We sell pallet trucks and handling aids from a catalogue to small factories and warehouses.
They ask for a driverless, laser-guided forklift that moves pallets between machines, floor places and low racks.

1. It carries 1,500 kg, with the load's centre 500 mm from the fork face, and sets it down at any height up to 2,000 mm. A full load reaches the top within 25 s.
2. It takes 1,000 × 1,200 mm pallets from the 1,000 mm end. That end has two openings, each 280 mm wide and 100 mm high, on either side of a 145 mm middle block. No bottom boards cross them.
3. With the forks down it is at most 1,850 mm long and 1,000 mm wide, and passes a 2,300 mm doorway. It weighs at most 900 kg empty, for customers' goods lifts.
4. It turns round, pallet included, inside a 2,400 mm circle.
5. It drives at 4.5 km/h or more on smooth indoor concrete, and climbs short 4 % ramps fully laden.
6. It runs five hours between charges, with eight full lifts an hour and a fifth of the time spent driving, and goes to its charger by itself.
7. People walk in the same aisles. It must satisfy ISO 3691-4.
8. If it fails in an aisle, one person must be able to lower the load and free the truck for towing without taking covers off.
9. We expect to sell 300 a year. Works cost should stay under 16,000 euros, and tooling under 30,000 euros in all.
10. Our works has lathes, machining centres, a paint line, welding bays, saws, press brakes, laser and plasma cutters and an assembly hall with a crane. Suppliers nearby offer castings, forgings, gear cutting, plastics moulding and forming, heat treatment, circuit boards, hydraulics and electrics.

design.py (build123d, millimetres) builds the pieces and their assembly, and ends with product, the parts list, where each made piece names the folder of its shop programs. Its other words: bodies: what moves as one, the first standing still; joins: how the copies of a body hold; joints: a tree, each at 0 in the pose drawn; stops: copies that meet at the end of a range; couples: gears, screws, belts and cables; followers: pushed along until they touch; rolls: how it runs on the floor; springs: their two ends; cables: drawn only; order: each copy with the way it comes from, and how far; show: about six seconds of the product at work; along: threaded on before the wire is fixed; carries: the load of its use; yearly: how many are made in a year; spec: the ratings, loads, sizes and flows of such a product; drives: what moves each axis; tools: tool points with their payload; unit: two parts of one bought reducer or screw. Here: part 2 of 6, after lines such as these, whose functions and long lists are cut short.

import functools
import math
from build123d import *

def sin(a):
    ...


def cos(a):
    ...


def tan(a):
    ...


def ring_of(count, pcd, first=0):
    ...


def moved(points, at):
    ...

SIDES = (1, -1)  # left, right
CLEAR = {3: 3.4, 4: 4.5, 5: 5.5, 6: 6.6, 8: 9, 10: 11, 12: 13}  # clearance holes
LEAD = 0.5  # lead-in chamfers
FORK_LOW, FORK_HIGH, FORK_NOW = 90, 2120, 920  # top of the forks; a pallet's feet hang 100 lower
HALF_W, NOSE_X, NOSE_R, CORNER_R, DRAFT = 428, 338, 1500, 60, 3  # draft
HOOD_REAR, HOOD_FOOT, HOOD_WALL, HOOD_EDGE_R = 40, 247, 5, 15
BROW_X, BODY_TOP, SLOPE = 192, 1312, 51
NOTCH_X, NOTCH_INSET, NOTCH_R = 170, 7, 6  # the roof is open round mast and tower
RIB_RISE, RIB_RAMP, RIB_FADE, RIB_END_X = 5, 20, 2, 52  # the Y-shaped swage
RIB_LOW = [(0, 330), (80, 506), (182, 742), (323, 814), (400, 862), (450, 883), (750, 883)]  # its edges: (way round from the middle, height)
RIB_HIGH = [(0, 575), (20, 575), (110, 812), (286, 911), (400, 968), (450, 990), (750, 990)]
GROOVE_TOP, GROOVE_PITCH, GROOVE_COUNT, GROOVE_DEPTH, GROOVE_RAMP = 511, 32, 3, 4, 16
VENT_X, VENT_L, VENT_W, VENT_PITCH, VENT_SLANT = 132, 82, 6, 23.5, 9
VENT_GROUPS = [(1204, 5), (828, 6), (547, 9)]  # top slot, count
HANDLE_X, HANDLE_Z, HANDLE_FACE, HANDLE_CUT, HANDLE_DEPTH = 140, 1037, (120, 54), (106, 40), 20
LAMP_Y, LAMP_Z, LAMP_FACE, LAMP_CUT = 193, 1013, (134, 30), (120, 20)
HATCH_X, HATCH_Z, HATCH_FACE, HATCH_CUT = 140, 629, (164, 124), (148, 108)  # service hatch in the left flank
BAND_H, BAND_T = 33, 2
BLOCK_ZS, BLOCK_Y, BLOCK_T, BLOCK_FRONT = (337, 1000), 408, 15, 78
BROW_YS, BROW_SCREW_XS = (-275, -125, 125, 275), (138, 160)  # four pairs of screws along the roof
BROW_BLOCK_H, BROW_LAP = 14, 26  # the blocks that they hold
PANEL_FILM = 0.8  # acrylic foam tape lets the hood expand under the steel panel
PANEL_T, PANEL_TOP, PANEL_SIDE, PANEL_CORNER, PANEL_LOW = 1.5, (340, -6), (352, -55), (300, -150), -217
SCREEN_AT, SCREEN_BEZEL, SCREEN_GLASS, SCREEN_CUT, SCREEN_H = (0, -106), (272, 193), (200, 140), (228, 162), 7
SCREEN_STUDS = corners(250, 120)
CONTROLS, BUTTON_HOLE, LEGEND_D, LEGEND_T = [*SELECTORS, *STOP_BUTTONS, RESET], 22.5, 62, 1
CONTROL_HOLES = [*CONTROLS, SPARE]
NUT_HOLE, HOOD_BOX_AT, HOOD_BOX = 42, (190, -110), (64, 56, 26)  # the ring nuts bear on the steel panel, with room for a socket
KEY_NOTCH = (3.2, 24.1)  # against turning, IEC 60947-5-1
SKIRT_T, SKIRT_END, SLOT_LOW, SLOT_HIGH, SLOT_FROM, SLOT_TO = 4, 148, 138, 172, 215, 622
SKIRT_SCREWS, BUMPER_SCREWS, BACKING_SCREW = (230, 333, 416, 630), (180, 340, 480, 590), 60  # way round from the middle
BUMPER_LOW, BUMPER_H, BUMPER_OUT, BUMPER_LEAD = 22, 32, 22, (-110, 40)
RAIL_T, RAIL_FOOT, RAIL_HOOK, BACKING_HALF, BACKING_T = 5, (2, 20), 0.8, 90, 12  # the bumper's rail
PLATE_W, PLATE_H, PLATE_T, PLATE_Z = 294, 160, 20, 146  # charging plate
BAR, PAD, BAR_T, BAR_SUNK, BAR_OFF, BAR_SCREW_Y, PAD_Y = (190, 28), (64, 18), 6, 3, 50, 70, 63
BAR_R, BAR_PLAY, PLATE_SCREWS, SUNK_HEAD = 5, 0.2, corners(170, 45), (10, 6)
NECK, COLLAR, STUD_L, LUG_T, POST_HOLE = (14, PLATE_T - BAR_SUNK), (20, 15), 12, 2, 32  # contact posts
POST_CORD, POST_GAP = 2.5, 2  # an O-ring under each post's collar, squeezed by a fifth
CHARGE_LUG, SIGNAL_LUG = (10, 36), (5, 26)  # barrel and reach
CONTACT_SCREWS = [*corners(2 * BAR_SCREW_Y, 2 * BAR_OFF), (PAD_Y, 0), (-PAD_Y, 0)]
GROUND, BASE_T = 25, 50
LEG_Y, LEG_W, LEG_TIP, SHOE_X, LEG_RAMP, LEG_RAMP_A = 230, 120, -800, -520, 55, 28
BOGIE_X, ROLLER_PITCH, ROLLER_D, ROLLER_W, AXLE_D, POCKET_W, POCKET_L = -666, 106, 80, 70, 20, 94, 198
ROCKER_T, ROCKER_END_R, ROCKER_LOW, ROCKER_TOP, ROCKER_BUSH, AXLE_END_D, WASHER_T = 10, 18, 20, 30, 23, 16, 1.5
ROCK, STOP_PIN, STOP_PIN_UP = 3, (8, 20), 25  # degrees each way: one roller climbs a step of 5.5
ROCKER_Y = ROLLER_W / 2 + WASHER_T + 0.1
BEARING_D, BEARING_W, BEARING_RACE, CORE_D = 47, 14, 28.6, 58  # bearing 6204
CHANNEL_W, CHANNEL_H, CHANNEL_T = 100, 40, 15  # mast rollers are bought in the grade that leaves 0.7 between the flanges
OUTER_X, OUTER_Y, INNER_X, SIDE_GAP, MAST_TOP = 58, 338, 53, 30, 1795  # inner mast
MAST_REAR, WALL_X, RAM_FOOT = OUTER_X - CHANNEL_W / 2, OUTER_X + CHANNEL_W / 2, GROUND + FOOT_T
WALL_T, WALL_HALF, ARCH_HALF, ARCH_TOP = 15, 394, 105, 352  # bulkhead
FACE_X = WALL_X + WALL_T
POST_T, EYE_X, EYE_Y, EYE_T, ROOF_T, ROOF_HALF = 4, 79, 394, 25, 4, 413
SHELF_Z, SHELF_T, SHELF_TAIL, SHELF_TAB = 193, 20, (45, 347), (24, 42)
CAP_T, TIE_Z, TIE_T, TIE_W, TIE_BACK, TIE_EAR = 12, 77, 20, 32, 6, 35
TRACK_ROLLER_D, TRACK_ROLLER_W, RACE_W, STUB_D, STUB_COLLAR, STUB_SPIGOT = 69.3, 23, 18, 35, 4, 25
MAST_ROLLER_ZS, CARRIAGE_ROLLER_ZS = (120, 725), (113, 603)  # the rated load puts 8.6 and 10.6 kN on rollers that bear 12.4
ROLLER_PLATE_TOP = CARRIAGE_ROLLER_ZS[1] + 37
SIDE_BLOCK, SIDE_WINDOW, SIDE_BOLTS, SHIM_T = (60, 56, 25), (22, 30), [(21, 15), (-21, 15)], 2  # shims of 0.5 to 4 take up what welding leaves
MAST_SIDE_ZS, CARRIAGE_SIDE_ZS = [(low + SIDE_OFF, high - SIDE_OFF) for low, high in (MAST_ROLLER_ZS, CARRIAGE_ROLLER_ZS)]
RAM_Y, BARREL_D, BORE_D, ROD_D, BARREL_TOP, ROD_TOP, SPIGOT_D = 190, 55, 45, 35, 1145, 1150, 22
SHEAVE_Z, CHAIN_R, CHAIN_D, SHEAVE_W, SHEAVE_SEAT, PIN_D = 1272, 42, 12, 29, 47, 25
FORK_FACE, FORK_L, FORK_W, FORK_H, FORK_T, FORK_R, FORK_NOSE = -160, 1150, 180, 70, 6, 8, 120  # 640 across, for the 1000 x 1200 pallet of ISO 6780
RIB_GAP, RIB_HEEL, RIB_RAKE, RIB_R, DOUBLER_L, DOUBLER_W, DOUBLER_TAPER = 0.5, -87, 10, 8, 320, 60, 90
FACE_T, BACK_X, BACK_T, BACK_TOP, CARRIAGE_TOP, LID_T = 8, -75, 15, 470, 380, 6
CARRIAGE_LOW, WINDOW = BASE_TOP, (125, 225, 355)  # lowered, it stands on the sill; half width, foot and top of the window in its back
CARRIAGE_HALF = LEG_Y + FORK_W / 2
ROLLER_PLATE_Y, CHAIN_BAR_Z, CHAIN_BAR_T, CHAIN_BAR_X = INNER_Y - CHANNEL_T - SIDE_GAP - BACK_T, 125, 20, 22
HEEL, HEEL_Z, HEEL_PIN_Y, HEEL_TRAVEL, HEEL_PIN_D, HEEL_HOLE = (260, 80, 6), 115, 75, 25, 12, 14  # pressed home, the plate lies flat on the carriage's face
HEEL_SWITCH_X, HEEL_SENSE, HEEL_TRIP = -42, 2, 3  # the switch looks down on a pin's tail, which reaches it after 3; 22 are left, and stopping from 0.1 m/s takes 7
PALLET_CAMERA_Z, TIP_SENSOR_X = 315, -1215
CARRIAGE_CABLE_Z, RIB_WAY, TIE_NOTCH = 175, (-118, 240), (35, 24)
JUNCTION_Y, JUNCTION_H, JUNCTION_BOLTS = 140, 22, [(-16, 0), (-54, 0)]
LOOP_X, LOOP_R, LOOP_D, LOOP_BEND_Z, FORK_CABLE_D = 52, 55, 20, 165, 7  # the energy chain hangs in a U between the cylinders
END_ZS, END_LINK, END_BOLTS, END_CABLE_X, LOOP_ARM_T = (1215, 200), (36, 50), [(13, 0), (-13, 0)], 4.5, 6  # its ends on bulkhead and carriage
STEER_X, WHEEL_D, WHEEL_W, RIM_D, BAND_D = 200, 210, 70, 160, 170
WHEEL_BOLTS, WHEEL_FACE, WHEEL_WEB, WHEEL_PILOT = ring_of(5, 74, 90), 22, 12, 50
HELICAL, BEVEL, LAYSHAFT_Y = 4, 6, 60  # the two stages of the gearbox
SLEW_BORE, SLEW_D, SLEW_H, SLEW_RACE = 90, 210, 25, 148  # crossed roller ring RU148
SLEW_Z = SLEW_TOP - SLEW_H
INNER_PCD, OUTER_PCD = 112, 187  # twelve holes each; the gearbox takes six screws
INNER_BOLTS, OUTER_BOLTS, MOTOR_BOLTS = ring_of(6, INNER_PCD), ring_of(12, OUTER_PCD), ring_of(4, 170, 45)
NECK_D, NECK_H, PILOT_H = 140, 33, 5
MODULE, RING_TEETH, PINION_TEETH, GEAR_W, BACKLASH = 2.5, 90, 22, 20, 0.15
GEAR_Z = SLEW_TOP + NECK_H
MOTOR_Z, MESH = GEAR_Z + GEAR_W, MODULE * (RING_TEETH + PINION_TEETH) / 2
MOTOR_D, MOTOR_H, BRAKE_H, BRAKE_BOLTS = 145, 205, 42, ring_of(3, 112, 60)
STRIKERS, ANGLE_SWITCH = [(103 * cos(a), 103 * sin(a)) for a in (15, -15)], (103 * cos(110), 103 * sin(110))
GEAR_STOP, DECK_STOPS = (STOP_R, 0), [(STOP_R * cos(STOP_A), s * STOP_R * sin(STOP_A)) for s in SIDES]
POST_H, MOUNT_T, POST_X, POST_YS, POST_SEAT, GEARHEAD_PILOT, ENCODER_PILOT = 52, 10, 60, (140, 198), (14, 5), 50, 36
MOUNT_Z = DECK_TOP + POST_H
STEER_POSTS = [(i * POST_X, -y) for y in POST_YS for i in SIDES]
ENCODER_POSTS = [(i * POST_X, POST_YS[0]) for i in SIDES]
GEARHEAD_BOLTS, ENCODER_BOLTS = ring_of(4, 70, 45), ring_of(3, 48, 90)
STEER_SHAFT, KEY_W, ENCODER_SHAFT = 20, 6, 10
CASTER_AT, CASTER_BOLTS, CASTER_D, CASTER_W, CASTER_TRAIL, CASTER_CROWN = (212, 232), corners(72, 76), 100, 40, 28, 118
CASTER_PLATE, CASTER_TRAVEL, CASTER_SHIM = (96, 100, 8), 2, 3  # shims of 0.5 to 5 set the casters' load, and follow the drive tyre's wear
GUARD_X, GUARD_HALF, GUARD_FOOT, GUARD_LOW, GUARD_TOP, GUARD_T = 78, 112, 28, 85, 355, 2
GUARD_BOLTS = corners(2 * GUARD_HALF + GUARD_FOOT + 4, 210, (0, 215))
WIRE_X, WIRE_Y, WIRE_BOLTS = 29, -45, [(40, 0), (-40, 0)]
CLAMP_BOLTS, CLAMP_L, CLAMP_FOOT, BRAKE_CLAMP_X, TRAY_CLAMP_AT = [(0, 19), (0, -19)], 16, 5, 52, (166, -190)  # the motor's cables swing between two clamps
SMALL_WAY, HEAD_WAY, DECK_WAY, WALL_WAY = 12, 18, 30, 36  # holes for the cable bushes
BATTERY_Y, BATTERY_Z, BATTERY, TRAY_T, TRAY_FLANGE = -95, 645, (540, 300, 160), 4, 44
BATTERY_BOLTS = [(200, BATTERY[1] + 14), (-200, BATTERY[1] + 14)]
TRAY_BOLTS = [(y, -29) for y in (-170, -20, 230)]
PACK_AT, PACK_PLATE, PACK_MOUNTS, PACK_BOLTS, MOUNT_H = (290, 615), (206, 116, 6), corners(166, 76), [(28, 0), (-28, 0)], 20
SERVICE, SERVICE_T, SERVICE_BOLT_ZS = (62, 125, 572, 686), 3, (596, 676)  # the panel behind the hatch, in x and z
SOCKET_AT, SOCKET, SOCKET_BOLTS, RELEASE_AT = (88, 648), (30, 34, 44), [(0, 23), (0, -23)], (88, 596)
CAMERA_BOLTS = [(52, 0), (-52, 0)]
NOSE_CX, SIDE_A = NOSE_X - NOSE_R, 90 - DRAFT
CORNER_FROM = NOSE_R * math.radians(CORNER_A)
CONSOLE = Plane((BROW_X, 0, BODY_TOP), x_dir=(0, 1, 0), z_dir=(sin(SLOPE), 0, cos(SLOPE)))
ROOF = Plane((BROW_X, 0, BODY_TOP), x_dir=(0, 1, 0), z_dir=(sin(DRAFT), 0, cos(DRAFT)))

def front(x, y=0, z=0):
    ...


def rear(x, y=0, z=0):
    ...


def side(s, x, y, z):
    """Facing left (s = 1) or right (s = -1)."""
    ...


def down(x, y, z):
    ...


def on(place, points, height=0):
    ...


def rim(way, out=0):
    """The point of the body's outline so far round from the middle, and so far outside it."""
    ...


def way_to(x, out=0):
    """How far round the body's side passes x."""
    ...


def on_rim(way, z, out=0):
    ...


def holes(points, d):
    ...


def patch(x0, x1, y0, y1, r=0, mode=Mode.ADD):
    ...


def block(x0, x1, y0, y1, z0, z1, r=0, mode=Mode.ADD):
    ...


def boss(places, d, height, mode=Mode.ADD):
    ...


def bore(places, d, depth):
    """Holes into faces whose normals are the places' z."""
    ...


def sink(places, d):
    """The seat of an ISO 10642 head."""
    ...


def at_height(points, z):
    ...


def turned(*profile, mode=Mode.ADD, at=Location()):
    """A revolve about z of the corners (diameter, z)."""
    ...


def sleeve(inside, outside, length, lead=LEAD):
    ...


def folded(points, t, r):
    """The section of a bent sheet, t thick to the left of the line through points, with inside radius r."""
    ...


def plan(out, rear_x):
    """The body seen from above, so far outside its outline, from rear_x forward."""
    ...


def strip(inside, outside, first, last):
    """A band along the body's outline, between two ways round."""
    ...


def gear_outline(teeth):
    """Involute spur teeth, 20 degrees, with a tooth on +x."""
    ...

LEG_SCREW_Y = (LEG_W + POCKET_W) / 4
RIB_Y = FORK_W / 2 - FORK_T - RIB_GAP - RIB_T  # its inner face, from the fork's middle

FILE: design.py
def make_heel_doubler():
    """Lies between a rib and the fork's top, and carries the top's pull on under the carriage's face; its tip tapers."""
    out, heel, tip = FORK_W / 2 - FORK_T - FORK_R, FORK_FACE + FACE_T, FORK_FACE - DOUBLER_L
    with BuildPart() as p:
        with BuildSketch():
            Polygon((tip, out), (tip, RIB_Y - 4), (tip + DOUBLER_TAPER, out - DOUBLER_W), (BACK_X, out - DOUBLER_W), (BACK_X, RIB_Y), (heel, RIB_Y), (heel, out), align=None)
        extrude(amount=FORK_T)
    return p.part


def make_heel_tie():
    """Carries the pull of the fork's top into both ribs; the tip sensor's lead passes a notch, and runs on between the doublers."""
    with BuildPart() as p:
        with BuildSketch():
            patch(FORK_FACE + FACE_T, BACK_X, -RIB_Y, RIB_Y)
            patch(BACK_X - TIE_NOTCH[0], BACK_X + 10, -TIE_NOTCH[1] / 2, TIE_NOTCH[1] / 2, 5, Mode.SUBTRACT)
        extrude(amount=FORK_T)
    return p.part


HEEL_PINS = [(s * HEEL_PIN_Y, HEEL_Z) for s in SIDES]
CARRIAGE_WAYS = [(s * RAM_Y, CARRIAGE_CABLE_Z) for s in SIDES]


def make_carriage_face():
    with BuildPart() as p:
        with BuildSketch():
            patch(-CARRIAGE_HALF + FORK_T, CARRIAGE_HALF - FORK_T, FORK_LOW, CARRIAGE_TOP)
            patch(-44, 44, PALLET_CAMERA_Z - 18, PALLET_CAMERA_Z + 18, 6, Mode.SUBTRACT)
            holes(moved(CAMERA_BOLTS, (0, PALLET_CAMERA_Z)), 4)
            holes(HEEL_PINS, HEEL_HOLE)
        extrude(amount=FACE_T)
    return p.part


def make_carriage_back():
    with BuildPart() as p:
        with BuildSketch():
            patch(-CARRIAGE_HALF + FORK_T, CARRIAGE_HALF - FORK_T, CARRIAGE_LOW, BACK_TOP)
            patch(-WINDOW[0], *WINDOW, 20, Mode.SUBTRACT)
            holes(HEEL_PINS, HEEL_HOLE)
            holes(CARRIAGE_WAYS, WALL_WAY)
        extrude(amount=BACK_T)
    return p.part


def make_carriage_lid():
    with BuildPart() as p:
        with BuildSketch():
            patch(FORK_FACE + 4, BACK_X, -CARRIAGE_HALF + FORK_T, CARRIAGE_HALF - FORK_T, 3)
        extrude(amount=LID_T)
    return p.part


def make_roller_plate():
    """Notched over the inner mast's lower tie; raised, its top takes the mast cap along."""
    low, high, x0 = CARRIAGE_ROLLER_ZS[0] - 30, ROLLER_PLATE_TOP, BACK_X + BACK_T
    tie, over = INNER_X - CHANNEL_W / 2, TIE_Z + TIE_T + 7
    with BuildPart() as p:
        with BuildSketch():
            Polygon((x0, over), (tie + 7, over), (INNER_X - 22, low), (INNER_X + 18, low), (INNER_X + 31, low + 13),
                    (INNER_X + 31, high - 13), (INNER_X + 18, high), (tie, high), (x0, BACK_TOP), align=None)
            holes([(INNER_X, z) for z in CARRIAGE_ROLLER_ZS], STUB_SPIGOT)
            holes([b for z in CARRIAGE_SIDE_ZS for b in moved(SIDE_BOLTS, (INNER_X, z))], 6)
        extrude(amount=BACK_T)
    return p.part


def make_chain_bar():
    with BuildPart() as p:
        with BuildSketch():
            patch(BACK_X + BACK_T, CHAIN_BAR_X, -ROLLER_PLATE_Y, ROLLER_PLATE_Y)
            patch(0, WIRE_X + 8, WIRE_Y - 15, WIRE_Y + 15, 5)  # takes the height encoder's wire
            holes([(INNER_X - CHAIN_R, s * RAM_Y) for s in SIDES], CLEAR[12])
            holes([(HEEL_SWITCH_X, -HEEL_PIN_Y)], 12)
            holes([(WIRE_X, WIRE_Y), *[b for s in SIDES for b in moved(JUNCTION_BOLTS, (INNER_X - CHAIN_R, s * JUNCTION_Y))]], 4)
        extrude(amount=CHAIN_BAR_T)
    return p.part


def make_loop_arm():
    """Stands on the chain bar, for the energy chain's moving end."""
    foot, low, high, far = CHAIN_BAR_Z + CHAIN_BAR_T, END_ZS[1] - END_LINK[1] / 2, END_ZS[1] + END_LINK[1] / 2, LOOP_X + END_LINK[0] / 2 + 2
    with BuildPart() as p:
        with BuildSketch():
            Polygon((CHAIN_BAR_X - 50, foot), (CHAIN_BAR_X - 6, foot), (CHAIN_BAR_X + 10, low), (far, low), (far, high), (CHAIN_BAR_X, high), (CHAIN_BAR_X - 50, low), align=None)
            holes(moved(END_BOLTS, (LOOP_X, END_ZS[1])), 4)
        extrude(amount=LOOP_ARM_T)
    return p.part


def make_heel_bush():
    with BuildPart() as p:
        sleeve(HEEL_PIN_D, HEEL_HOLE + 0.04, FACE_T, 0.3)
    return p.part


def make_heel_plate():
    with BuildPart() as p:
        with BuildSketch():
            RectangleRounded(*HEEL[:2], 10)
            holes([(s * HEEL_PIN_Y, 0) for s in SIDES], CLEAR[6])
        extrude(amount=HEEL[2])
        sink([(s * HEEL_PIN_Y, 0, HEEL[2]) for s in SIDES], 6)
    return p.part


HEEL_GRIP, HEEL_CLIP, HEEL_WASHER = HEEL_TRAVEL + FACE_T, (9, 18.5, 1.1), (13, 24, 2.5)
SPRING_SEAT = HEEL_GRIP + HEEL_CLIP[2] + HEEL_WASHER[2]
SPRING_L = BACK_X - FORK_FACE + HEEL_TRAVEL - SPRING_SEAT


def make_heel_pin():
    """Only guides the plate. Groove for a DIN 6799 clip 9, which seats the spring inside the carriage."""
    d, (groove, _, t), end = HEEL_PIN_D - 0.1, HEEL_CLIP, HEEL_SWITCH_X - HEEL_TRIP - FORK_FACE + HEEL_TRAVEL
    with BuildPart() as p:
        turned((6, 0), (d, 0), (d, HEEL_GRIP), (groove, HEEL_GRIP), (groove, HEEL_GRIP + t + 0.05), (d, HEEL_GRIP + t + 0.05), (d, end - LEAD), (d - 1, end), (0, end), (0, 15), (6, 15))
    return p.part


SPRING_D, SPRING_WIRE, SPRING_COILS, SPRING_FREE = 18, 1.3, 11, 100


def make_heel_spring():
    with BuildPart() as p:
        boss([(0, 0)], SPRING_D, SPRING_L)
        boss([(0, 0)], SPRING_D - 2 * SPRING_WIRE, SPRING_L, Mode.SUBTRACT)
    return p.part


# ---------------------------------------------------------------- load rollers and casters

def make_roller_core():
    """Seats N7 for two 6204 bearings."""
    seat, deep = BEARING_D - 0.015, BEARING_W
    with BuildPart() as p:
        turned((seat, 0), (CORE_D, 0), (CORE_D, ROLLER_W), (seat, ROLLER_W), (seat, ROLLER_W - deep), (41, ROLLER_W - deep), (41, deep), (seat, deep))
    return p.part


def make_load_roller():
    with BuildPart() as p:
        turned((CORE_D, 0), (ROLLER_D - 6, 0), (ROLLER_D, 3), (ROLLER_D, ROLLER_W - 3), (ROLLER_D - 6, ROLLER_W), (CORE_D, ROLLER_W))
    return p.part


def make_bearing_inner():
    with BuildPart() as p:
        sleeve(AXLE_D, BEARING_RACE, BEARING_W, 0.3)
    return p.part


def make_bearing_outer():
    with BuildPart() as p:
        sleeve(BEARING_RACE + 0.1, BEARING_D, BEARING_W, 0.3)
    return p.part


def make_roller_axle():
    """Its ends are pressed into the rockers, up to its shoulders."""
    d, stub, end = AXLE_D - 0.02, AXLE_END_D + 0.04, ROCKER_Y + ROCKER_T - LEAD
    half = [(d, ROCKER_Y - LEAD), (d - 2 * LEAD, ROCKER_Y), (stub, ROCKER_Y), (stub, end - LEAD), (stub - 2 * LEAD, end), (0, end)]
    with BuildPart() as p:
        turned(*[(across, -z) for across, z in half[::-1]], *half)
    return p.part


def make_rocker():
    """Shares the leg's load between its two rollers; the notch meets the stop pin."""
    half, notch = ROLLER_PITCH / 2, STOP_PIN[0] / 2 + STOP_PIN_UP * sin(ROCK)
    with BuildPart() as p:
        with BuildSketch():
            Polygon((-half, ROCKER_END_R), (-half, -ROCKER_END_R), (0, -ROCKER_LOW), (half, -ROCKER_END_R), (half, ROCKER_END_R), (ROCKER_END_R, ROCKER_TOP), (-ROCKER_END_R, ROCKER_TOP), align=None)
            with Locations(*ring_of(2, ROLLER_PITCH)):
                Circle(ROCKER_END_R)
            patch(-notch, notch, STOP_PIN_UP - 5, ROCKER_TOP + 5, 2, Mode.SUBTRACT)
            holes(ring_of(2, ROLLER_PITCH), AXLE_END_D)
            holes([(0, 0)], ROCKER_BUSH)
        extrude(amount=ROCKER_T)
    return p.part


def make_rocker_bush():
    with BuildPart() as p:
        sleeve(AXLE_D + 0.04, ROCKER_BUSH + 0.04, ROCKER_T, 0.3)
    return p.part


def make_stop_pin():
    return spacer(STOP_PIN[0] - 3, STOP_PIN[0] + 0.04, STOP_PIN[1])


def make_bogie_pin():
    """The set screw stands in its groove."""
    d, groove = AXLE_D - 0.02, LEG_W / 2 + LEG_SCREW_Y
    with BuildPart() as p:
        turned((0, 0), (d - 2, 0), (d, 1), (d, groove - 3.5), (17, groove - 3.5), (17, groove + 3.5), (d, groove + 3.5), (d, LEG_W - 1), (d - 2, LEG_W), (0, LEG_W))
    return p.part


def make_roller_washer():
    return washer(AXLE_D + 0.1, 28, WASHER_T)


def make_caster_shim():
    with BuildPart() as p:
        with BuildSketch():
            RectangleRounded(*CASTER_PLATE[:2], 10)
            holes(CASTER_BOLTS, CLEAR[8])
        extrude(amount=CASTER_SHIM)
    return p.part


def make_caster_housing():
    """Hangs from z = 0; the disc springs and the swivel bearing are inside, and the fork can rise by its travel before it meets the housing."""
    low = CASTER_CROWN + CASTER_TRAVEL + CASTER_SHIM - SHELF_Z
    with BuildPart() as p:
        with BuildSketch():
            RectangleRounded(*CASTER_PLATE[:2], 10)
            holes(CASTER_BOLTS, CLEAR[8])
        extrude(amount=-CASTER_PLATE[2])
        boss([(0, 0, low)], 62, -low)
        bore([down(0, 0, low)], 25.1, 50)
    return p.part


def make_caster_fork():
    with BuildPart() as p:
        with BuildSketch(Plane.XZ):
            Polygon((26, CASTER_CROWN - 10), (-40, CASTER_CROWN - 10), (-CASTER_TRAIL - 18, CASTER_D / 2 - 6), (-CASTER_TRAIL, CASTER_D / 2 - 18), (16 - CASTER_TRAIL, CASTER_D / 2 - 8), align=None)
        extrude(amount=CASTER_W / 2 + 7, both=True)
        block(-90, 40, -CASTER_W / 2 - 1, CASTER_W / 2 + 1, 0, CASTER_CROWN - 14, mode=Mode.SUBTRACT)
        boss([(0, 0, CASTER_CROWN - 10)], 62, 10)
        boss([(0, 0, CASTER_CROWN)], 25, 49)
        boss([side(1, -CASTER_TRAIL, -CASTER_W / 2 - 10, CASTER_D / 2)], 12, CASTER_W + 20)
    return p.part


def make_caster_wheel():
    with BuildPart() as p:
        sleeve(12.1, CASTER_D, CASTER_W, 3)
    return p.part


# ---------------------------------------------------------------- drive unit, about the steering axis

AXLE = side(1, 0, 0, WHEEL_D / 2)
HELICAL_Z, INPUT_D, CASE_LOW = 217, 2 * LAYSHAFT_Y / (HELICAL + 1), WHEEL_D + 3


def make_gear_case():
    with BuildPart() as p:
        with BuildSketch(Plane.XY.offset(CASE_LOW)):
            Circle(66)
            with Locations((0, LAYSHAFT_Y)):
                Circle(54)
        extrude(amount=SLEW_Z - 2 - CASE_LOW)
        turned((0, SLEW_Z - 2), (132, SLEW_Z - 2), (132, SLEW_Z), (SLEW_BORE - 0.05, SLEW_Z), (SLEW_BORE - 0.05, SLEW_Z + PILOT_H), (0, SLEW_Z + PILOT_H))
        turned((0, 40), (116, 40), (116, 90), (104, 94), (56, 94), (50, 100), (0, 100), at=AXLE)
        block(-34, 34, 40, 86, WHEEL_D / 2, CASE_LOW, 8)
        for x in (-24, 0, 24):  # ribs
            block(x - 3, x + 3, 84, 94, WHEEL_D / 2 + 40, CASE_LOW)
        boss(on(AXLE, ring_of(8, 92, 22.5), 94), 10, 5)  # heads of the cover screws
        turned((0, 40), (36, 40), (36, 49), (106, 49), (106, 82), (36, 82), (36, 90), (0, 90), at=AXLE, mode=Mode.SUBTRACT)
        boss([(0, LAYSHAFT_Y, WHEEL_D / 2 + 30)], 18, HELICAL_Z - WHEEL_D / 2 - 30, Mode.SUBTRACT)
        boss([(0, LAYSHAFT_Y, HELICAL_Z - 1)], INPUT_D * HELICAL + 2, 14, Mode.SUBTRACT)
        boss([(0, 0, HELICAL_Z - 1)], 30.2, 40, Mode.SUBTRACT)
        boss([(0, 0, HELICAL_Z + 13.9)], 40.2, 10.2, Mode.SUBTRACT)
        bore(at_height(INNER_BOLTS, SLEW_Z), 8, 14)
    return p.part


def make_gear_input():
    with BuildPart() as p:
        turned((0, HELICAL_Z), (INPUT_D - 0.2, HELICAL_Z), (INPUT_D - 0.2, HELICAL_Z + 14), (40, HELICAL_Z + 14), (40, HELICAL_Z + 24), (30, HELICAL_Z + 24), (30, HELICAL_Z + 55), (19, HELICAL_Z + 55), (19, HELICAL_Z + 25), (0, HELICAL_Z + 25))
        block(8, 12, -3, 3, HELICAL_Z + 27, HELICAL_Z + 55, mode=Mode.SUBTRACT)
    return p.part


def make_gear_layshaft():
    with BuildPart() as p:
        turned((0, WHEEL_D / 2 + 34), (13, WHEEL_D / 2 + 34), (17.8, WHEEL_D / 2 + 52), (17.8, HELICAL_Z), (INPUT_D * HELICAL - 0.2, HELICAL_Z), (INPUT_D * HELICAL - 0.2, HELICAL_Z + 12), (0, HELICAL_Z + 12))
    return p.part


def make_gear_output():
    with BuildPart() as p:
        turned((0, WHEEL_FACE - 8), (WHEEL_PILOT - 2, WHEEL_FACE - 8), (WHEEL_PILOT - 0.05, WHEEL_FACE - 7), (WHEEL_PILOT - 0.05, WHEEL_FACE), (96, WHEEL_FACE), (96, 38), (35.9, 38), (35.9, 67), (68, 67), (102, 69.5), (102, 80), (35.9, 80), (35.9, 89), (0, 89))
        bore(at_height(WHEEL_BOLTS, 38), 10, 38 - WHEEL_FACE)
    return p.part


def make_wheel_hub():
    half, rim_d, dish = WHEEL_W / 2, RIM_D + 0.2, RIM_D - 24
    with BuildPart() as p:
        turned((dish, -half), (rim_d - 2, -half), (rim_d, 1 - half), (rim_d, WHEEL_FACE - 1), (rim_d - 2, WHEEL_FACE), (WHEEL_PILOT + 1, WHEEL_FACE), (WHEEL_PILOT, WHEEL_FACE - LEAD), (WHEEL_PILOT, WHEEL_FACE - WHEEL_WEB), (dish, WHEEL_FACE - WHEEL_WEB))
        bore(at_height(WHEEL_BOLTS, WHEEL_FACE), CLEAR[10], WHEEL_WEB)
    return p.part


def make_tyre_band():
    with BuildPart() as p:
        turned((RIM_D, -WHEEL_W / 2), (BAND_D, -WHEEL_W / 2), (BAND_D, WHEEL_W / 2), (RIM_D, WHEEL_W / 2))
    return p.part


def make_drive_tyre():
    half = WHEEL_W / 2
    with BuildPart() as p:
        turned((BAND_D, -half), (WHEEL_D - 12, -half), (WHEEL_D, 5 - half), (WHEEL_D, half - 5), (WHEEL_D - 12, half), (BAND_D, half))
    return p.part


def make_slew_outer_ring():
    with BuildPart() as p:
        sleeve(SLEW_RACE + 0.1, SLEW_D - 0.02, SLEW_H)
        bore(at_height(ring_of(12, OUTER_PCD), SLEW_H), CLEAR[8], SLEW_H)
        boss(ring_of(12, OUTER_PCD), 14, 9, Mode.SUBTRACT)
    return p.part


def make_slew_inner_ring():
    with BuildPart() as p:
        sleeve(SLEW_BORE, SLEW_RACE, SLEW_H)
        bore(at_height(ring_of(12, INNER_PCD), SLEW_H), CLEAR[8], SLEW_H)
    return p.part


def make_steering_neck():
    pilot = SLEW_BORE - 0.05
    with BuildPart() as p:
        turned((50, -PILOT_H), (pilot - 1, -PILOT_H), (pilot, LEAD - PILOT_H), (pilot, 0), (NECK_D, 0), (NECK_D, NECK_H), (pilot, NECK_H), (pilot, NECK_H + PILOT_H - LEAD), (pilot - 1, NECK_H + PILOT_H), (50, NECK_H + PILOT_H))
        bore(at_height(INNER_BOLTS, NECK_H), CLEAR[8], NECK_H)
    return p.part


def make_ring_gear():
    with BuildPart() as p:
        extrude(gear_outline(RING_TEETH), GEAR_W)
        turned((0, 0), (SLEW_BORE + 1, 0), (SLEW_BORE, LEAD), (SLEW_BORE, GEAR_W - LEAD), (SLEW_BORE + 1, GEAR_W), (0, GEAR_W), mode=Mode.SUBTRACT)
        for points, d in ((INNER_BOLTS, CLEAR[8]), (MOTOR_BOLTS, 8), (STRIKERS, 6), ([GEAR_STOP], 12)):
            bore(at_height(points, GEAR_W), d, GEAR_W)
    return p.part


def make_traction_stator():
    with BuildPart() as p:
        with BuildSketch():
            Circle(95)
            Rectangle(150, 150, mode=Mode.INTERSECT)
            holes(MOTOR_BOLTS, CLEAR[8])
        extrude(amount=14)
        boss([(0, 0, 14)], MOTOR_D - 9, MOTOR_H - 14)
        boss([(0, 0, z) for z in range(30, MOTOR_H - 10, 14)], MOTOR_D, 6)  # cooling ribs
        boss([(0, 0, -PILOT_H)], SLEW_BORE - 0.05, PILOT_H)
        block(60, 96, -38, 38, 135, 190, 6)  # terminal box
        boss([(82, y, 190) for y in (-24, 0, 24)], 14, 10)
        turned((96, 0), (128, 0), (128, 9), (96, 9), mode=Mode.SUBTRACT)
        turned((0, -PILOT_H), (25.1, -PILOT_H), (25.1, 28), (81, 28), (81, MOTOR_H - 28), (25.1, MOTOR_H - 28), (25.1, MOTOR_H), (0, MOTOR_H), mode=Mode.SUBTRACT)
        bore(at_height(BRAKE_BOLTS, MOTOR_H), 6, 14)
    return p.part


def make_traction_rotor():
    tip = HELICAL_Z + 27 - MOTOR_Z
    with BuildPart() as p:
        turned((0, tip), (17.5, tip), (18.96, tip + 1), (18.96, -20), (25, -20), (25, 29), (80, 29), (80, MOTOR_H - 29), (25, MOTOR_H - 29), (25, MOTOR_H), (15, MOTOR_H), (15, MOTOR_H + BRAKE_H + 15), (0, MOTOR_H + BRAKE_H + 15))
        block(8, 11.8, -2.98, 2.98, tip + 2, tip + 26)  # key
    return p.part


BRAKE_TAPS = ring_of(2, 68) + moved(CLAMP_BOLTS, (BRAKE_CLAMP_X, 0))


def make_brake():
    with BuildPart() as p:
        turned((15.2, 0), (128, 0), (128, 7), (100, 7), (100, 14), (128, 14), (128, BRAKE_H - 2), (124, BRAKE_H), (15.2, BRAKE_H))
        boss(BRAKE_BOLTS, 12, 14)
        bore(at_height(BRAKE_BOLTS, BRAKE_H), CLEAR[6], BRAKE_H)
        bore(at_height(BRAKE_TAPS, BRAKE_H), 4, 10)
    return p.part


def make_motor_encoder():
    with BuildPart() as p:
        with BuildSketch():
            SlotOverall(80, 16)
            holes(ring_of(2, 68), CLEAR[4])
        extrude(amount=2)
        boss([(0, 0)], 56, 28)
        boss([side(-1, 0, -26, 16)], 12, 12)
        boss([(0, 0)], 15.1, 16, Mode.SUBTRACT)
    return p.part


PINION_W, PINION_HUB, PINION_H, KEYWAY_TO, FEELER_W = GEAR_W + 4, 40, 36, STEER_SHAFT / 2 + 2.8, GEAR_W - 6


def make_steering_pinion():
    with BuildPart() as p:
        extrude(gear_outline(PINION_TEETH), PINION_W)
        boss([(0, 0)], PINION_HUB, PINION_H)
        turned((0, 0), (STEER_SHAFT, 0), (STEER_SHAFT, PINION_H - LEAD), (STEER_SHAFT + 1, PINION_H), (0, PINION_H), mode=Mode.SUBTRACT)
        block(0, KEYWAY_TO, -KEY_W / 2, KEY_W / 2, 0, PINION_H, mode=Mode.SUBTRACT)  # DIN 6885 keyway
        bore([front(PINION_HUB / 2, 0, PINION_H - 6)], 6, PINION_HUB / 2 - STEER_SHAFT / 2)
    return p.part


def make_encoder_pinion():
    with BuildPart() as p:
        extrude(gear_outline(PINION_TEETH), FEELER_W)
        boss([(0, 0)], 28, PINION_H - 5)
        turned((0, 0), (ENCODER_SHAFT, 0), (ENCODER_SHAFT, PINION_H - 5 - LEAD), (ENCODER_SHAFT + 1, PINION_H - 5), (0, PINION_H - 5), mode=Mode.SUBTRACT)
        bore([front(14, 0, PINION_H - 12)], 4, 14)
    return p.part


def mount_plate(posts, s, far, pilot, bolts, bolt_d):
    """The pilot's bore and the posts' seats are milled in one set-up, and set the gears' centre distance."""
    with BuildPart() as p:
        with BuildSketch():
            patch(-POST_X - 14, POST_X + 14, s * 80, s * far, 8)
            holes([(0, 0)], 190)
            holes([(0, s * MESH)], pilot)
            holes(moved(bolts, (0, s * MESH)), CLEAR[bolt_d])
            holes(posts, CLEAR[8])
            holes([(ANGLE_SWITCH[0], s * ANGLE_SWITCH[1])], 8)
        extrude(amount=MOUNT_T)
        boss(posts, *POST_SEAT, Mode.SUBTRACT)
    return p.part


def make_steering_mount():
    return mount_plate(STEER_POSTS, -1, POST_YS[1] + 14, GEARHEAD_PILOT, GEARHEAD_BOLTS, 6)


def make_encoder_mount():
    return mount_plate(ENCODER_POSTS, 1, MESH + 34, ENCODER_PILOT, ENCODER_BOLTS, 4)


GUARD_LINE = [(x, s * y) for s in (-1, 1) for x, y in [(WALL_X, GUARD_HALF + GUARD_FOOT), (WALL_X, GUARD_HALF), (GUARD_X, GUARD_HALF)][::-s]]


def make_gear_guard():
    """Shuts the bulkhead's arch, through which the ring gear stands out toward the mast."""
    with BuildPart() as p:
        extrude(Pos(0, 0, GUARD_LOW) * folded(GUARD_LINE, GUARD_T, GUARD_T), GUARD_TOP - GUARD_LOW)
        bore(on(front(WALL_X), GUARD_BOLTS), CLEAR[5], GUARD_T)
    return p.part


def make_guard_lid():
    with BuildPart() as p:
        block(GUARD_X - 1, WALL_X - 1, -GUARD_HALF - 1, GUARD_HALF + 1, 0, GUARD_T, 3)
    return p.part


def spacer(inside, outside, length):
    with BuildPart() as p:
        sleeve(inside, outside, length)
    return p.part


def make_mount_post():
    """A spigot at each end sits in deck and mount."""
    d, out = POST_SEAT[0] - 0.07, POST_SEAT[1] - 0.5
    with BuildPart() as p:
        turned((CLEAR[8], -out), (d - 2 * LEAD, -out), (d, LEAD - out), (d, 0), (20, 0), (20, POST_H), (d, POST_H), (d, POST_H + out - LEAD), (d - 2 * LEAD, POST_H + out), (CLEAR[8], POST_H + out))
    return p.part


def make_steering_motor():
    """Planetary reducer of size 80 under a 60 mm servo motor."""
    with BuildPart() as p:
        boss([(0, 0, -3)], GEARHEAD_PILOT - 0.02, 3)
        boss([(0, 0)], 80, 78)
        block(-40, 40, -40, 40, 78, 100, 8)
        block(-30, 30, -30, 30, 100, 195, 7)
        boss([(0, 0, 195)], 56, 28)
        boss([side(-1, 0, -24, z) for z in (175, 208)], 16, 20)  # sockets
        bore([down(0, 0, -3)], STEER_SHAFT + 0.1, 45)
        boss(GEARHEAD_BOLTS, 6, 12, Mode.SUBTRACT)
    return p.part


def make_steering_shaft():
    tip = GEAR_Z - 1 - MOUNT_Z - MOUNT_T
    with BuildPart() as p:
        turned((0, tip), (STEER_SHAFT - 1, tip), (STEER_SHAFT - 0.02, tip + LEAD), (STEER_SHAFT - 0.02, 41), (0, 41))
        block(6, STEER_SHAFT / 2 + 2.5, 0.01 - KEY_W / 2, KEY_W / 2 - 0.01, tip + 2, tip + PINION_H - 1)  # key
    return p.part


def make_steering_encoder():
    with BuildPart() as p:
        boss([(0, 0, -MOUNT_T)], ENCODER_PILOT - 0.03, MOUNT_T)
        boss([(0, 0)], 58, 46)
        boss([front(27, 0, 32)], 14, 14)
        bore([down(0, 0, -MOUNT_T)], ENCODER_SHAFT + 0.1, 30)
        boss(ENCODER_BOLTS, 4, 8, Mode.SUBTRACT)
    return p.part


def make_encoder_shaft():
    with BuildPart() as p:
        boss([(0, 0, -MOUNT_T - 22)], ENCODER_SHAFT - 0.02, 51)
        block(4.5, 6, -5, 5, -MOUNT_T - 22, -MOUNT_T - 3, mode=Mode.SUBTRACT)  # flat
    return p.part


# ---------------------------------------------------------------- hood, console and skirt

def rib_edge(rows, way, run):
    """A point of the swage's edge, moved up by run square to that edge; corners are mitred."""
    w = abs(way)
    slopes = [((v - u) / (b - a), a, b, u) for (a, u), (b, v) in zip(rows, rows[1:])]
    after, a, _, u = next(k for k in slopes if w < k[2])
    before = next(k for k in slopes if w <= k[2])[0]
    shift = 0 if before == after else (math.hypot(1, before) - math.hypot(1, after)) / (after - before)
    return math.copysign(1, way) * (w + run * shift), u + after * (w - a) + run * (math.hypot(1, before) + before * shift)

@functools.cache
def hood_form(inset, rear_x, foot):
    """The solid shape of the hood, so far inside its skin."""
    with BuildPart() as body:
        extrude(Pos(0, 0, foot) * plan(-inset, rear_x), BODY_TOP + 30 - foot)
        for plane in (ROOF, CONSOLE):
            split(bisect_by=plane.offset(-inset), keep=Keep.BOTTOM)
        tops = [f for f in body.faces() if f.normal_at().Z > 0.5]
        fillet([e for f in tops for e in f.edges() if e.bounding_box().max.X > rear_x + 1], HOOD_EDGE_R - inset)
    ways = sorted({w for w, _ in RIB_LOW[:-1] + RIB_HIGH[:-1]} | {235, 374, 387, 412, 425, 437, 749})
    sections = []
    for way in [-w for w in ways[:0:-1]] + ways:
        points = []
        for rows, up, outs in ((RIB_LOW, -1, (-1.5, RIB_RISE + 1.5)), (RIB_HIGH, 1, (RIB_RISE + 1.5, -1.5))):
            for out in outs:
                w, z = rib_edge(rows, way, up * ((RIB_RISE / 2 - out) / tan(RIB_RAMP) - inset * tan(RIB_RAMP / 2)))
                points.append((*rim(w, out - inset), z))
        sections.append(Wire.make_polygon(points))
    nose_axis = Axis((NOSE_CX, 0, 0), (0, 0, 1))
    with BuildPart() as rib:
        extrude(Pos(0, 0, foot) * plan(RIB_RISE - inset, rear_x), BODY_TOP - foot)
        add(Solid.make_loft(sections, ruled=True), mode=Mode.INTERSECT)
        for s in SIDES:  # along the flanks it fades out
            split(bisect_by=Plane(on_rim(s * way_to(RIB_END_X), 0, -inset) * Rot(0, s * RIB_FADE, 0)), keep=Keep.BOTTOM)
        root, depth = NOSE_X + RIB_RISE - GROOVE_DEPTH - inset / cos(GROOVE_RAMP), GROOVE_DEPTH + 1
        with BuildSketch(Plane.XZ) as grooves:
            with Locations(*[(root, GROOVE_TOP - k * GROOVE_PITCH) for k in range(GROOVE_COUNT)]):
                Polygon((0, 0), (depth, -depth / tan(GROOVE_RAMP)), (depth, depth / tan(GROOVE_RAMP)), align=None)
        revolve(grooves.sketch.rotate(nose_axis, -5), nose_axis, 10, mode=Mode.SUBTRACT)
    with BuildPart() as form:
        add(body.part)
        add(rib.part)
    return form.part


VENTS = [(VENT_X, top - k * VENT_PITCH) for top, count in VENT_GROUPS for k in range(count)]
NOTCH = [(x, s * rim(way_to(x, -NOTCH_INSET), -NOTCH_INSET)[1]) for x, s in ((0, 1), (0, -1), (NOTCH_X, -1), (NOTCH_X, 1))]


def flank(s, x, z, out=0):
    """A place on the hood's left or right side."""
    return on_rim(s * way_to(x), z, out)


@functools.cache
def make_hood():
    with BuildPart() as p:
        add(hood_form(0, HOOD_REAR, HOOD_FOOT))
        add(hood_form(HOOD_WALL, HOOD_REAR - 10, HOOD_FOOT - 10), mode=Mode.SUBTRACT)
        with BuildSketch(Plane.XY.offset(BODY_TOP - HOOD_EDGE_R)):
            Polygon(*NOTCH, align=None)
            fillet(vertices().group_by(Axis.X)[-1], NOTCH_R)
        extrude(amount=40, mode=Mode.SUBTRACT)
        with BuildSketch(CONSOLE):
            with Locations(SCREEN_AT):
                RectangleRounded(*SCREEN_CUT, 6)
            with Locations(*moved(SCREEN_STUDS, SCREEN_AT)):
                Circle(CLEAR[4] / 2)
            with Locations(*CONTROL_HOLES):
                Circle(NUT_HOLE / 2)
        extrude(amount=HOOD_WALL + 1, both=True, mode=Mode.SUBTRACT)
        with BuildSketch(Plane.YZ.offset(NOSE_X)):
            with Locations(*[(s * LAMP_Y, LAMP_Z) for s in SIDES]):
                SlotOverall(*LAMP_CUT)
        extrude(amount=-40, mode=Mode.SUBTRACT)
        with BuildSketch(Plane.XZ):
            with Locations(*VENTS):
                SlotOverall(VENT_L, VENT_W, rotation=-VENT_SLANT)
            with Locations((HANDLE_X, HANDLE_Z)):
                RectangleRounded(*HANDLE_CUT, 6)
        extrude(amount=HALF_W, both=True, mode=Mode.SUBTRACT)
        with BuildSketch(Plane.XZ):
            with Locations((HATCH_X, HATCH_Z)):
                RectangleRounded(*HATCH_CUT, 6)
        extrude(amount=-HALF_W, mode=Mode.SUBTRACT)
    return p.part


def make_rub_strip():
    with BuildPart() as p:
        extrude(strip(0, BAND_T, -way_to(HOOD_REAR), way_to(HOOD_REAR)), BAND_H)
    return p.part


def make_hood_block():
    inside = [rim(way_to(x, -HOOD_WALL), -HOOD_WALL) for x in (BLOCK_FRONT, HOOD_REAR + 2)]
    heel, near = MAST_REAR + POST_T, BLOCK_Y - 10
    with BuildPart() as p:
        with BuildSketch():
            Polygon((heel, near), (BLOCK_FRONT, near), *inside, (HOOD_REAR - 4, BLOCK_Y + 10), (heel, BLOCK_Y + 10), align=None)
        extrude(amount=BLOCK_T)
        bore([rear(heel, BLOCK_Y, BLOCK_T / 2)], 6, 16)
    return p.part


def make_brow_block():
    """Drawn in x and z. Glued under the hood's brow, it reaches under the roof plate, so that a blow on a stop button goes into the chassis."""
    top, tail, bend = BODY_TOP - ROOF_T, BROW_SCREW_XS[0] - 8, HOOD_EDGE_R * tan((SLOPE - DRAFT) / 2) + 1
    level = (HOOD_WALL * cos(DRAFT) - ROOF_T) / sin(DRAFT)
    inside = [(p.X, p.Z) for plane, v in ((ROOF, level), (ROOF, bend), (CONSOLE, -bend), (CONSOLE, -BROW_LAP)) for p in [plane.from_local_coords((0, v, -HOOD_WALL))]]
    with BuildPart() as p:
        with BuildSketch():
            Polygon((tail, top), *inside, (BROW_X, inside[-1][1]), (NOTCH_X, top - BROW_BLOCK_H), (tail, top - BROW_BLOCK_H), align=None)
        extrude(amount=BLOCK_T)
        bore([side(1, x, top, BLOCK_T / 2) for x in BROW_SCREW_XS], 5, BROW_BLOCK_H)
    return p.part


def button_holes(points):
    holes(points, BUTTON_HOLE)
    for x, y in points:
        patch(x - KEY_NOTCH[0] / 2, x + KEY_NOTCH[0] / 2, y, y + KEY_NOTCH[1] - BUTTON_HOLE / 2, mode=Mode.SUBTRACT)


def panel_face():
    """The console panel's outline, with the openings for the screen and its studs."""
    right = [(-x, y) for x, y in (PANEL_TOP, PANEL_SIDE, PANEL_CORNER)]
    with BuildSketch() as s:
        with BuildLine():
            ThreePointArc(PANEL_TOP, PANEL_SIDE, PANEL_CORNER)
            ThreePointArc(PANEL_CORNER, (0, PANEL_LOW), right[2])
            ThreePointArc(*right)
            Line(right[0], PANEL_TOP)
        make_face()
        fillet(vertices().group_by(Axis.Y)[0], 90)
        with Locations(SCREEN_AT):
            RectangleRounded(*SCREEN_CUT, 6, mode=Mode.SUBTRACT)
        holes(moved(SCREEN_STUDS, SCREEN_AT), CLEAR[4])
    return s.sketch


def make_console_panel():
    with BuildPart() as p:
        with BuildSketch():
            add(panel_face())
            button_holes(CONTROL_HOLES)
        extrude(amount=PANEL_T)
    return p.part


def make_panel_tape():
    with BuildPart() as p:
        with BuildSketch():
            add(panel_face())
            holes(CONTROL_HOLES, NUT_HOLE)
        extrude(amount=PANEL_FILM)
    return p.part


def make_screen_case():
    with BuildPart() as p:
        with BuildSketch():
            RectangleRounded(*SCREEN_BEZEL, 6)
        extrude(amount=SCREEN_H)
        chamfer(p.edges().group_by(Axis.Z)[-1], 2)
        with BuildSketch():
            RectangleRounded(SCREEN_CUT[0] - 2, SCREEN_CUT[1] - 2, 6)
        extrude(amount=-38)
        with BuildSketch(Plane.XY.offset(SCREEN_H)):
            Rectangle(SCREEN_GLASS[0] + 3, SCREEN_GLASS[1] + 3)
        extrude(amount=-4, mode=Mode.SUBTRACT)
        boss(at_height(SCREEN_STUDS, -14), 4, 14)
        block(-20, 20, -50, -36, -46, -38, 2)  # socket
    return p.part


def make_screen_glass():
    with BuildPart() as p:
        with BuildSketch():
            Rectangle(*SCREEN_GLASS)
        extrude(amount=2)
    return p.part


def make_legend_plate():
    with BuildPart() as p:
        with BuildSketch():
            Circle(LEGEND_D / 2)
            button_holes([(0, 0)])
        extrude(amount=LEGEND_T)
    return p.part


def button_body():
    """For a 22.5 hole (IEC 60947-5-1), thread M22 x 1.5."""
    turned((0, -42), (19, -42), (19, -18), (22, -18), (22, 0), (30, 0), (29, 6), (0, 6))
    block(-1.4, 1.4, 10, 12.5, 0.2 - LEGEND_T - PANEL_T, 0)  # key


def make_stop_button():
    with BuildPart() as p:
        button_body()
        turned((0, 6), (22, 6), (22, 17), (40, 19), (40, 26), (33, 30), (18, 32), (0, 32.5))
    return p.part


def make_selector():
    with BuildPart() as p:
        button_body()
        boss([(0, 0, 6)], 25, 5)
        block(-4, 4, -14, 14, 11, 24, 3)
    return p.part


def make_reset_button():
    with BuildPart() as p:
        button_body()
        boss([(0, 0, 6)], 23, 2)
    return p.part


def make_release_socket():
    """With its bridging plug, through which the stop board feeds the brake; the hand button's lead takes the plug's place."""
    with BuildPart() as p:
        button_body()
        boss([(0, 0, 6)], 24, 10)
    return p.part


def make_blanking_plug():
    with BuildPart() as p:
        turned((0, -14), (22, -14), (22, 0), (29, 0), (29, 1), (26, 2.5), (0, 2.5))
    return p.part


def make_ring_nut():
    with BuildPart() as p:
        with BuildSketch():
            RegularPolygon(13.5, 6, major_radius=False)
            holes([(0, 0)], 22)
        extrude(amount=5)
    return p.part


def make_hood_box():
    """All that the hood carries is wired to it; its plugs are pulled before the hood is set aside."""
    w, h, deep = HOOD_BOX
    with BuildPart() as p:
        block(-w / 2, w / 2, -h / 2, h / 2, -deep, 0, 4)
    return p.part


def make_light_strip():
    """Drawn where the left one sits: its rim follows the hood."""
    with BuildPart() as p:
        with BuildSketch(Plane.YZ.offset(NOSE_X)):
            with Locations((LAMP_Y, 0)):
                SlotOverall(*LAMP_FACE)
        extrude(amount=-40)
        extrude(strip(0, 4, 0, CORNER_FROM), LAMP_FACE[1], both=True, mode=Mode.INTERSECT)
        with BuildSketch(Plane.YZ.offset(NOSE_X)):
            with Locations((LAMP_Y, 0)):
                SlotOverall(LAMP_CUT[0] - 0.6, LAMP_CUT[1] - 0.6)
        body = extrude(amount=-40, mode=Mode.PRIVATE)
        add(body & extrude(strip(-14, 2, 0, CORNER_FROM), LAMP_FACE[1], both=True, mode=Mode.PRIVATE))
    return p.part


def make_handle():
    w, h = HANDLE_CUT[0] - 1, HANDLE_CUT[1] - 0.6
    with BuildPart() as p:
        block(-HANDLE_FACE[0] / 2, HANDLE_FACE[0] / 2, -HANDLE_FACE[1] / 2, HANDLE_FACE[1] / 2, 0, 3, 8)
        chamfer(p.edges().group_by(Axis.Z)[-1], 1.5)
        block(-w / 2, w / 2, -h / 2, h / 2, -HANDLE_DEPTH, 0, 6)
        block(2.5 - w / 2, w / 2 - 2.5, 2.5 - h / 2, h / 2 - 2.5, 2.5 - HANDLE_DEPTH, 3, 4, Mode.SUBTRACT)
        block(2.5 - w / 2, w / 2 - 2.5, h / 2 - 11, h / 2 - 2.5, -2, 3)  # finger lip
    return p.part


HATCH_LID, KNUCKLE_D, KNUCKLE_XS, HATCH_OPEN = (HATCH_CUT[0] - 6, HATCH_CUT[1] - 6), 7, (40, 55), 90
HATCH_PIN = -HATCH_LID[1] / 2 - 0.15, 3.1 + KNUCKLE_D / 2  # the hinge lies along the lid's lower edge, so far outside the hood


def hatch_hinge(x):
    return front(x, *HATCH_PIN)


def make_hatch_frame():
    (w, h), (lid_w, lid_h) = (HATCH_CUT[0] - 1, HATCH_CUT[1] - 0.6), HATCH_LID
    with BuildPart() as p:
        block(-HATCH_FACE[0] / 2, HATCH_FACE[0] / 2, -HATCH_FACE[1] / 2, HATCH_FACE[1] / 2, 0, 3, 10)
        chamfer(p.edges().group_by(Axis.Z)[-1], 1.5)
        block(-w / 2, w / 2, -h / 2, h / 2, -8, 0, 6)
        block(-lid_w / 2 - 0.3, lid_w / 2 + 0.3, -lid_h / 2 - 0.3, lid_h / 2 + 0.3, 0, 3, 5, Mode.SUBTRACT)
        block(1.5 - lid_w / 2, lid_w / 2 - 1.5, 1.5 - lid_h / 2, lid_h / 2 - 1.5, -8, 0, 4, Mode.SUBTRACT)
        (near, far), (y, z) = KNUCKLE_XS, HATCH_PIN
        for x in (near, -far):
            boss([hatch_hinge(x)], KNUCKLE_D, far - near)
            block(x, x + far - near, y - 3, y - 0.4, 2, z)
        boss([hatch_hinge(-far)], 3.1, 2 * far, Mode.SUBTRACT)
    return p.part


def make_hatch_lid():
    (w, h), (near, far), (y, z) = HATCH_LID, KNUCKLE_XS, HATCH_PIN
    with BuildPart() as p:
        block(-w / 2, w / 2, -h / 2, h / 2, 0, 3, 5)
        boss([hatch_hinge(0.2 - near)], KNUCKLE_D, 2 * near - 0.4)
        block(0.2 - near, near - 0.2, y + 0.4, y + 3, 2, z)
        boss([hatch_hinge(-far)], 3, 2 * far)
        block(-8, 8, y - z + 3, y, z, z + 6)  # folded down, the lid rests on this lug
        boss([(0, h / 2 - 14, -6)], 18, 10)  # quarter-turn latch; its cam isn't drawn
        block(-7, 7, h / 2 - 15, h / 2 - 13, 2, 4, mode=Mode.SUBTRACT)
    return p.part


SKIRT_FROM = NOSE_R * math.asin(SKIRT_END / (NOSE_R - SKIRT_T))
SKIRT_TOP, SKIRT_SCREW_Z, BUMPER_Z = HOOD_FOOT - 1, SHELF_Z + SHELF_T / 2, BUMPER_LOW + BUMPER_H / 2


def make_skirt(s=1):
    """The corner scanner looks out through the slot, which is unbroken."""
    with BuildPart() as p:
        extrude(Pos(0, 0, GROUND) * strip(-SKIRT_T, 0, SKIRT_FROM, way_to(HOOD_REAR)), SKIRT_TOP - GROUND)
        extrude(Pos(0, 0, SLOT_LOW) * strip(-SKIRT_T - 2, 2, SLOT_FROM, SLOT_TO), SLOT_HIGH - SLOT_LOW, mode=Mode.SUBTRACT)
        bore([on_rim(w, SKIRT_SCREW_Z, 1) for w in SKIRT_SCREWS], CLEAR[6], SKIRT_T + 2)
        bore([on_rim(w, BUMPER_Z, 1) for w in BUMPER_SCREWS], CLEAR[4], SKIRT_T + 2)
        if s < 0:
            mirror(about=Plane.XZ, mode=Mode.REPLACE)
    return p.part


RAIL_SCREWS = [s * w for s in SIDES for w in (BACKING_SCREW, *BUMPER_SCREWS)]


def rail_bar(mode=Mode.ADD):
    """A foot on the skirt, and on it a head that the rubber's lips hook behind."""
    end, (foot, h) = way_to(HOOD_REAR), RAIL_FOOT
    for inside, outside, high in ((0, foot, h), (foot, RAIL_T, h + 2 * RAIL_HOOK)):
        extrude(Pos(0, 0, BUMPER_Z - high / 2) * strip(inside, outside, -end, end), high, mode=mode)


def make_bumper_rail():
    places = [on_rim(w, BUMPER_Z, RAIL_T) for w in RAIL_SCREWS]
    with BuildPart() as p:
        rail_bar()
        bore([b * Pos(0, 0, 1) for b in places], CLEAR[4], RAIL_T + 2)
        sink(places, 4)
        bore([front(NOSE_X + RAIL_T, *BUMPER_LEAD)], 8, 20)
    return p.part


def make_bumper():
    """The sensing profile clips whole onto its rail."""
    end = way_to(HOOD_REAR)
    with BuildPart() as p:
        extrude(Pos(0, 0, BUMPER_LOW) * strip(0, BUMPER_OUT, -end, end), BUMPER_H)
        outer = [e for e in p.edges() if e.bounding_box().size.Z < 0.1 and e.length > 40 and all(plan(BUMPER_OUT / 2, 0).distance_to((v.X, v.Y, 0)) > 1 for v in e.vertices())]
        fillet(outer, 10)
        rail_bar(Mode.SUBTRACT)
    return p.part


CONTACTS = [(0, k * BAR_OFF) for k in SIDES]
PADS = [(k * PAD_Y, 0) for k in SIDES]


def make_charge_plate():
    with BuildPart() as p:
        with BuildSketch():
            Rectangle(PLATE_W, PLATE_H)
            holes(CONTACT_SCREWS, NECK[0] + 0.5)
            holes(PLATE_SCREWS, CLEAR[5])
        extrude(amount=PLATE_T)
        with BuildSketch(Plane.XY.offset(PLATE_T)):
            for places, (w, h) in ((CONTACTS, BAR), (PADS, PAD)):
                with Locations(*places):
                    RectangleRounded(w + 2 * BAR_PLAY, h + 2 * BAR_PLAY, BAR_R + BAR_PLAY)
        extrude(amount=-BAR_SUNK, mode=Mode.SUBTRACT)
        bore(at_height(PLATE_SCREWS, PLATE_T), *SUNK_HEAD)
    return p.part


def contact(size, screws):
    with BuildPart() as p:
        with BuildSketch():
            RectangleRounded(*size, BAR_R)
            holes(screws, CLEAR[6])
        extrude(amount=BAR_T)
        sink(at_height(screws, BAR_T), 6)
    return p.part


def make_charge_bar():
    return contact(BAR, [(k * BAR_SCREW_Y, 0) for k in SIDES])


def make_signal_pad():
    return contact(PAD, [(0, 0)])


def make_contact_post():
    """Its end is screwed against a bar's back, copper on copper; its collar stands off the plate, holds the bar in it through an O-ring, and keeps the lug clear of the chassis."""
    (neck, length), (collar, high) = NECK, COLLAR
    with BuildPart() as p:
        turned((6, -length), (neck, -length), (neck, POST_GAP), (collar, POST_GAP), (collar, high), (6, high), (6, high + LUG_T), (8, high + LUG_T), (8, high + STUD_L - 1), (6, high + STUD_L),
               (0, high + STUD_L), (0, 2), (6, 2))
    return p.part


def make_post_ring():
    with BuildPart() as p:
        Torus((NECK[0] + POST_CORD) / 2, POST_CORD / 2)
    return p.part


def lug(barrel, reach):
    """For an M8 stud; its cable leaves along x."""
    with BuildPart() as p:
        with BuildSketch():
            Circle(8)
            patch(0, 18, -barrel / 2 + 0.5, barrel / 2 - 0.5)
            holes([(0, 0)], 8.4)
        extrude(amount=LUG_T)
        boss([front(14, 0, barrel / 2 + 0.2)], barrel, reach - 14)
    return p.part


def make_charge_lug():
    return lug(*CHARGE_LUG)


def make_signal_lug():
    return lug(*SIGNAL_LUG)


# ---------------------------------------------------------------- supply, hydraulics and control

TRAY_LINE = [(BATTERY[2] + 4, 26), (BATTERY[2] + 4, 0), (0, 0), (0, -TRAY_FLANGE)]


def make_battery_tray():
    """Its section lies in x and y: x away from the bulkhead, y up."""
    with BuildPart() as p:
        extrude(folded(TRAY_LINE, TRAY_T, TRAY_T), BATTERY[0] / 2 - 15, both=True)
        bore([rear(0, z, -y) for y, z in TRAY_BOLTS], CLEAR[8], TRAY_T)
        bore([side(1, TRAY_CLAMP_AT[0] + dx - FACE_X, 0, BATTERY_Y - TRAY_CLAMP_AT[1]) for _, dx in CLAMP_BOLTS], 4, TRAY_T)
    return p.part


PLUG_AT, PLUG, DATA_AT, DATA_H = (180, 110), (34, 70), (245, 135), 26


def make_battery():
    w, h, d = BATTERY
    with BuildPart() as p:
        block(-w / 2, w / 2, 0, h, 0, d)
        fillet(p.edges().filter_by(Axis.Y).group_by(Axis.Z)[-1], 12)
        for y, z in BATTERY_BOLTS:
            block(y - 20, y + 20, h - 10, z + 12, 0, 4)
        bore(at_height(BATTERY_BOLTS, 4), CLEAR[8], 4)
        for y in (-150, 60):  # carrying handles
            block(y - 50, y + 50, h, h + 16, d - 45, d - 35, 0)
            block(y - 42, y + 42, h, h + 9, d - 45, d - 35, mode=Mode.SUBTRACT)
        block(PLUG_AT[0] - PLUG[1] / 2, PLUG_AT[0] + PLUG[1] / 2, h - 25, h, PLUG_AT[1] - PLUG[0] / 2, PLUG_AT[1] + PLUG[0] / 2, mode=Mode.SUBTRACT)
        bore([side(1, DATA_AT[0], h, DATA_AT[1])], 12, 10)  # the BMS's M12 socket
    return p.part


def make_battery_plug():
    w, h = (v / 2 + 0.02 for v in PLUG)
    with BuildPart() as p:
        block(-w, w, -h, h, -25, 22)
    return p.part


def make_data_plug():
    with BuildPart() as p:
        turned((0, -8), (12, -8), (12, 0), (15, 0), (15, 10), (18, 12), (18, DATA_H), (0, DATA_H))
    return p.part


def make_service_panel():
    """Drawn in x and z; it is screwed to the bulkhead's left edge."""
    with BuildPart() as p:
        with BuildSketch():
            patch(*SERVICE, 4)
            with Locations(SOCKET_AT):
                RectangleRounded(SOCKET[0] + 1, SOCKET[1] + 1, 3, mode=Mode.SUBTRACT)
            holes(moved(SOCKET_BOLTS, SOCKET_AT), 4)
            holes([(WALL_X + WALL_T / 2, z) for z in SERVICE_BOLT_ZS], CLEAR[5])
            button_holes([RELEASE_AT])
        extrude(amount=SERVICE_T)
    return p.part


def make_service_socket():
    w, h, deep = SOCKET
    with BuildPart() as p:
        unit_case((w + 4, h + 22, 3), (w, h, 10), SOCKET_BOLTS, 4)
        block(-w / 2, w / 2, -h / 2, h / 2, -deep, 0, 3)
        bore([(0, 8 * k, 10) for k in SIDES], 9, 30)
    return p.part


def make_pack_plate():
    with BuildPart() as p:
        with BuildSketch():
            RectangleRounded(*PACK_PLATE[:2], 8)
            holes(PACK_MOUNTS, CLEAR[8])
            holes(PACK_BOLTS, CLEAR[10])
        extrude(amount=PACK_PLATE[2])
    return p.part


def make_rubber_mount():
    with BuildPart() as p:
        turned((0, -9), (8, -9), (8, 0), (40, 0), (40, MOUNT_H), (8, MOUNT_H), (8, MOUNT_H - 11), (0, MOUNT_H - 11))
    return p.part
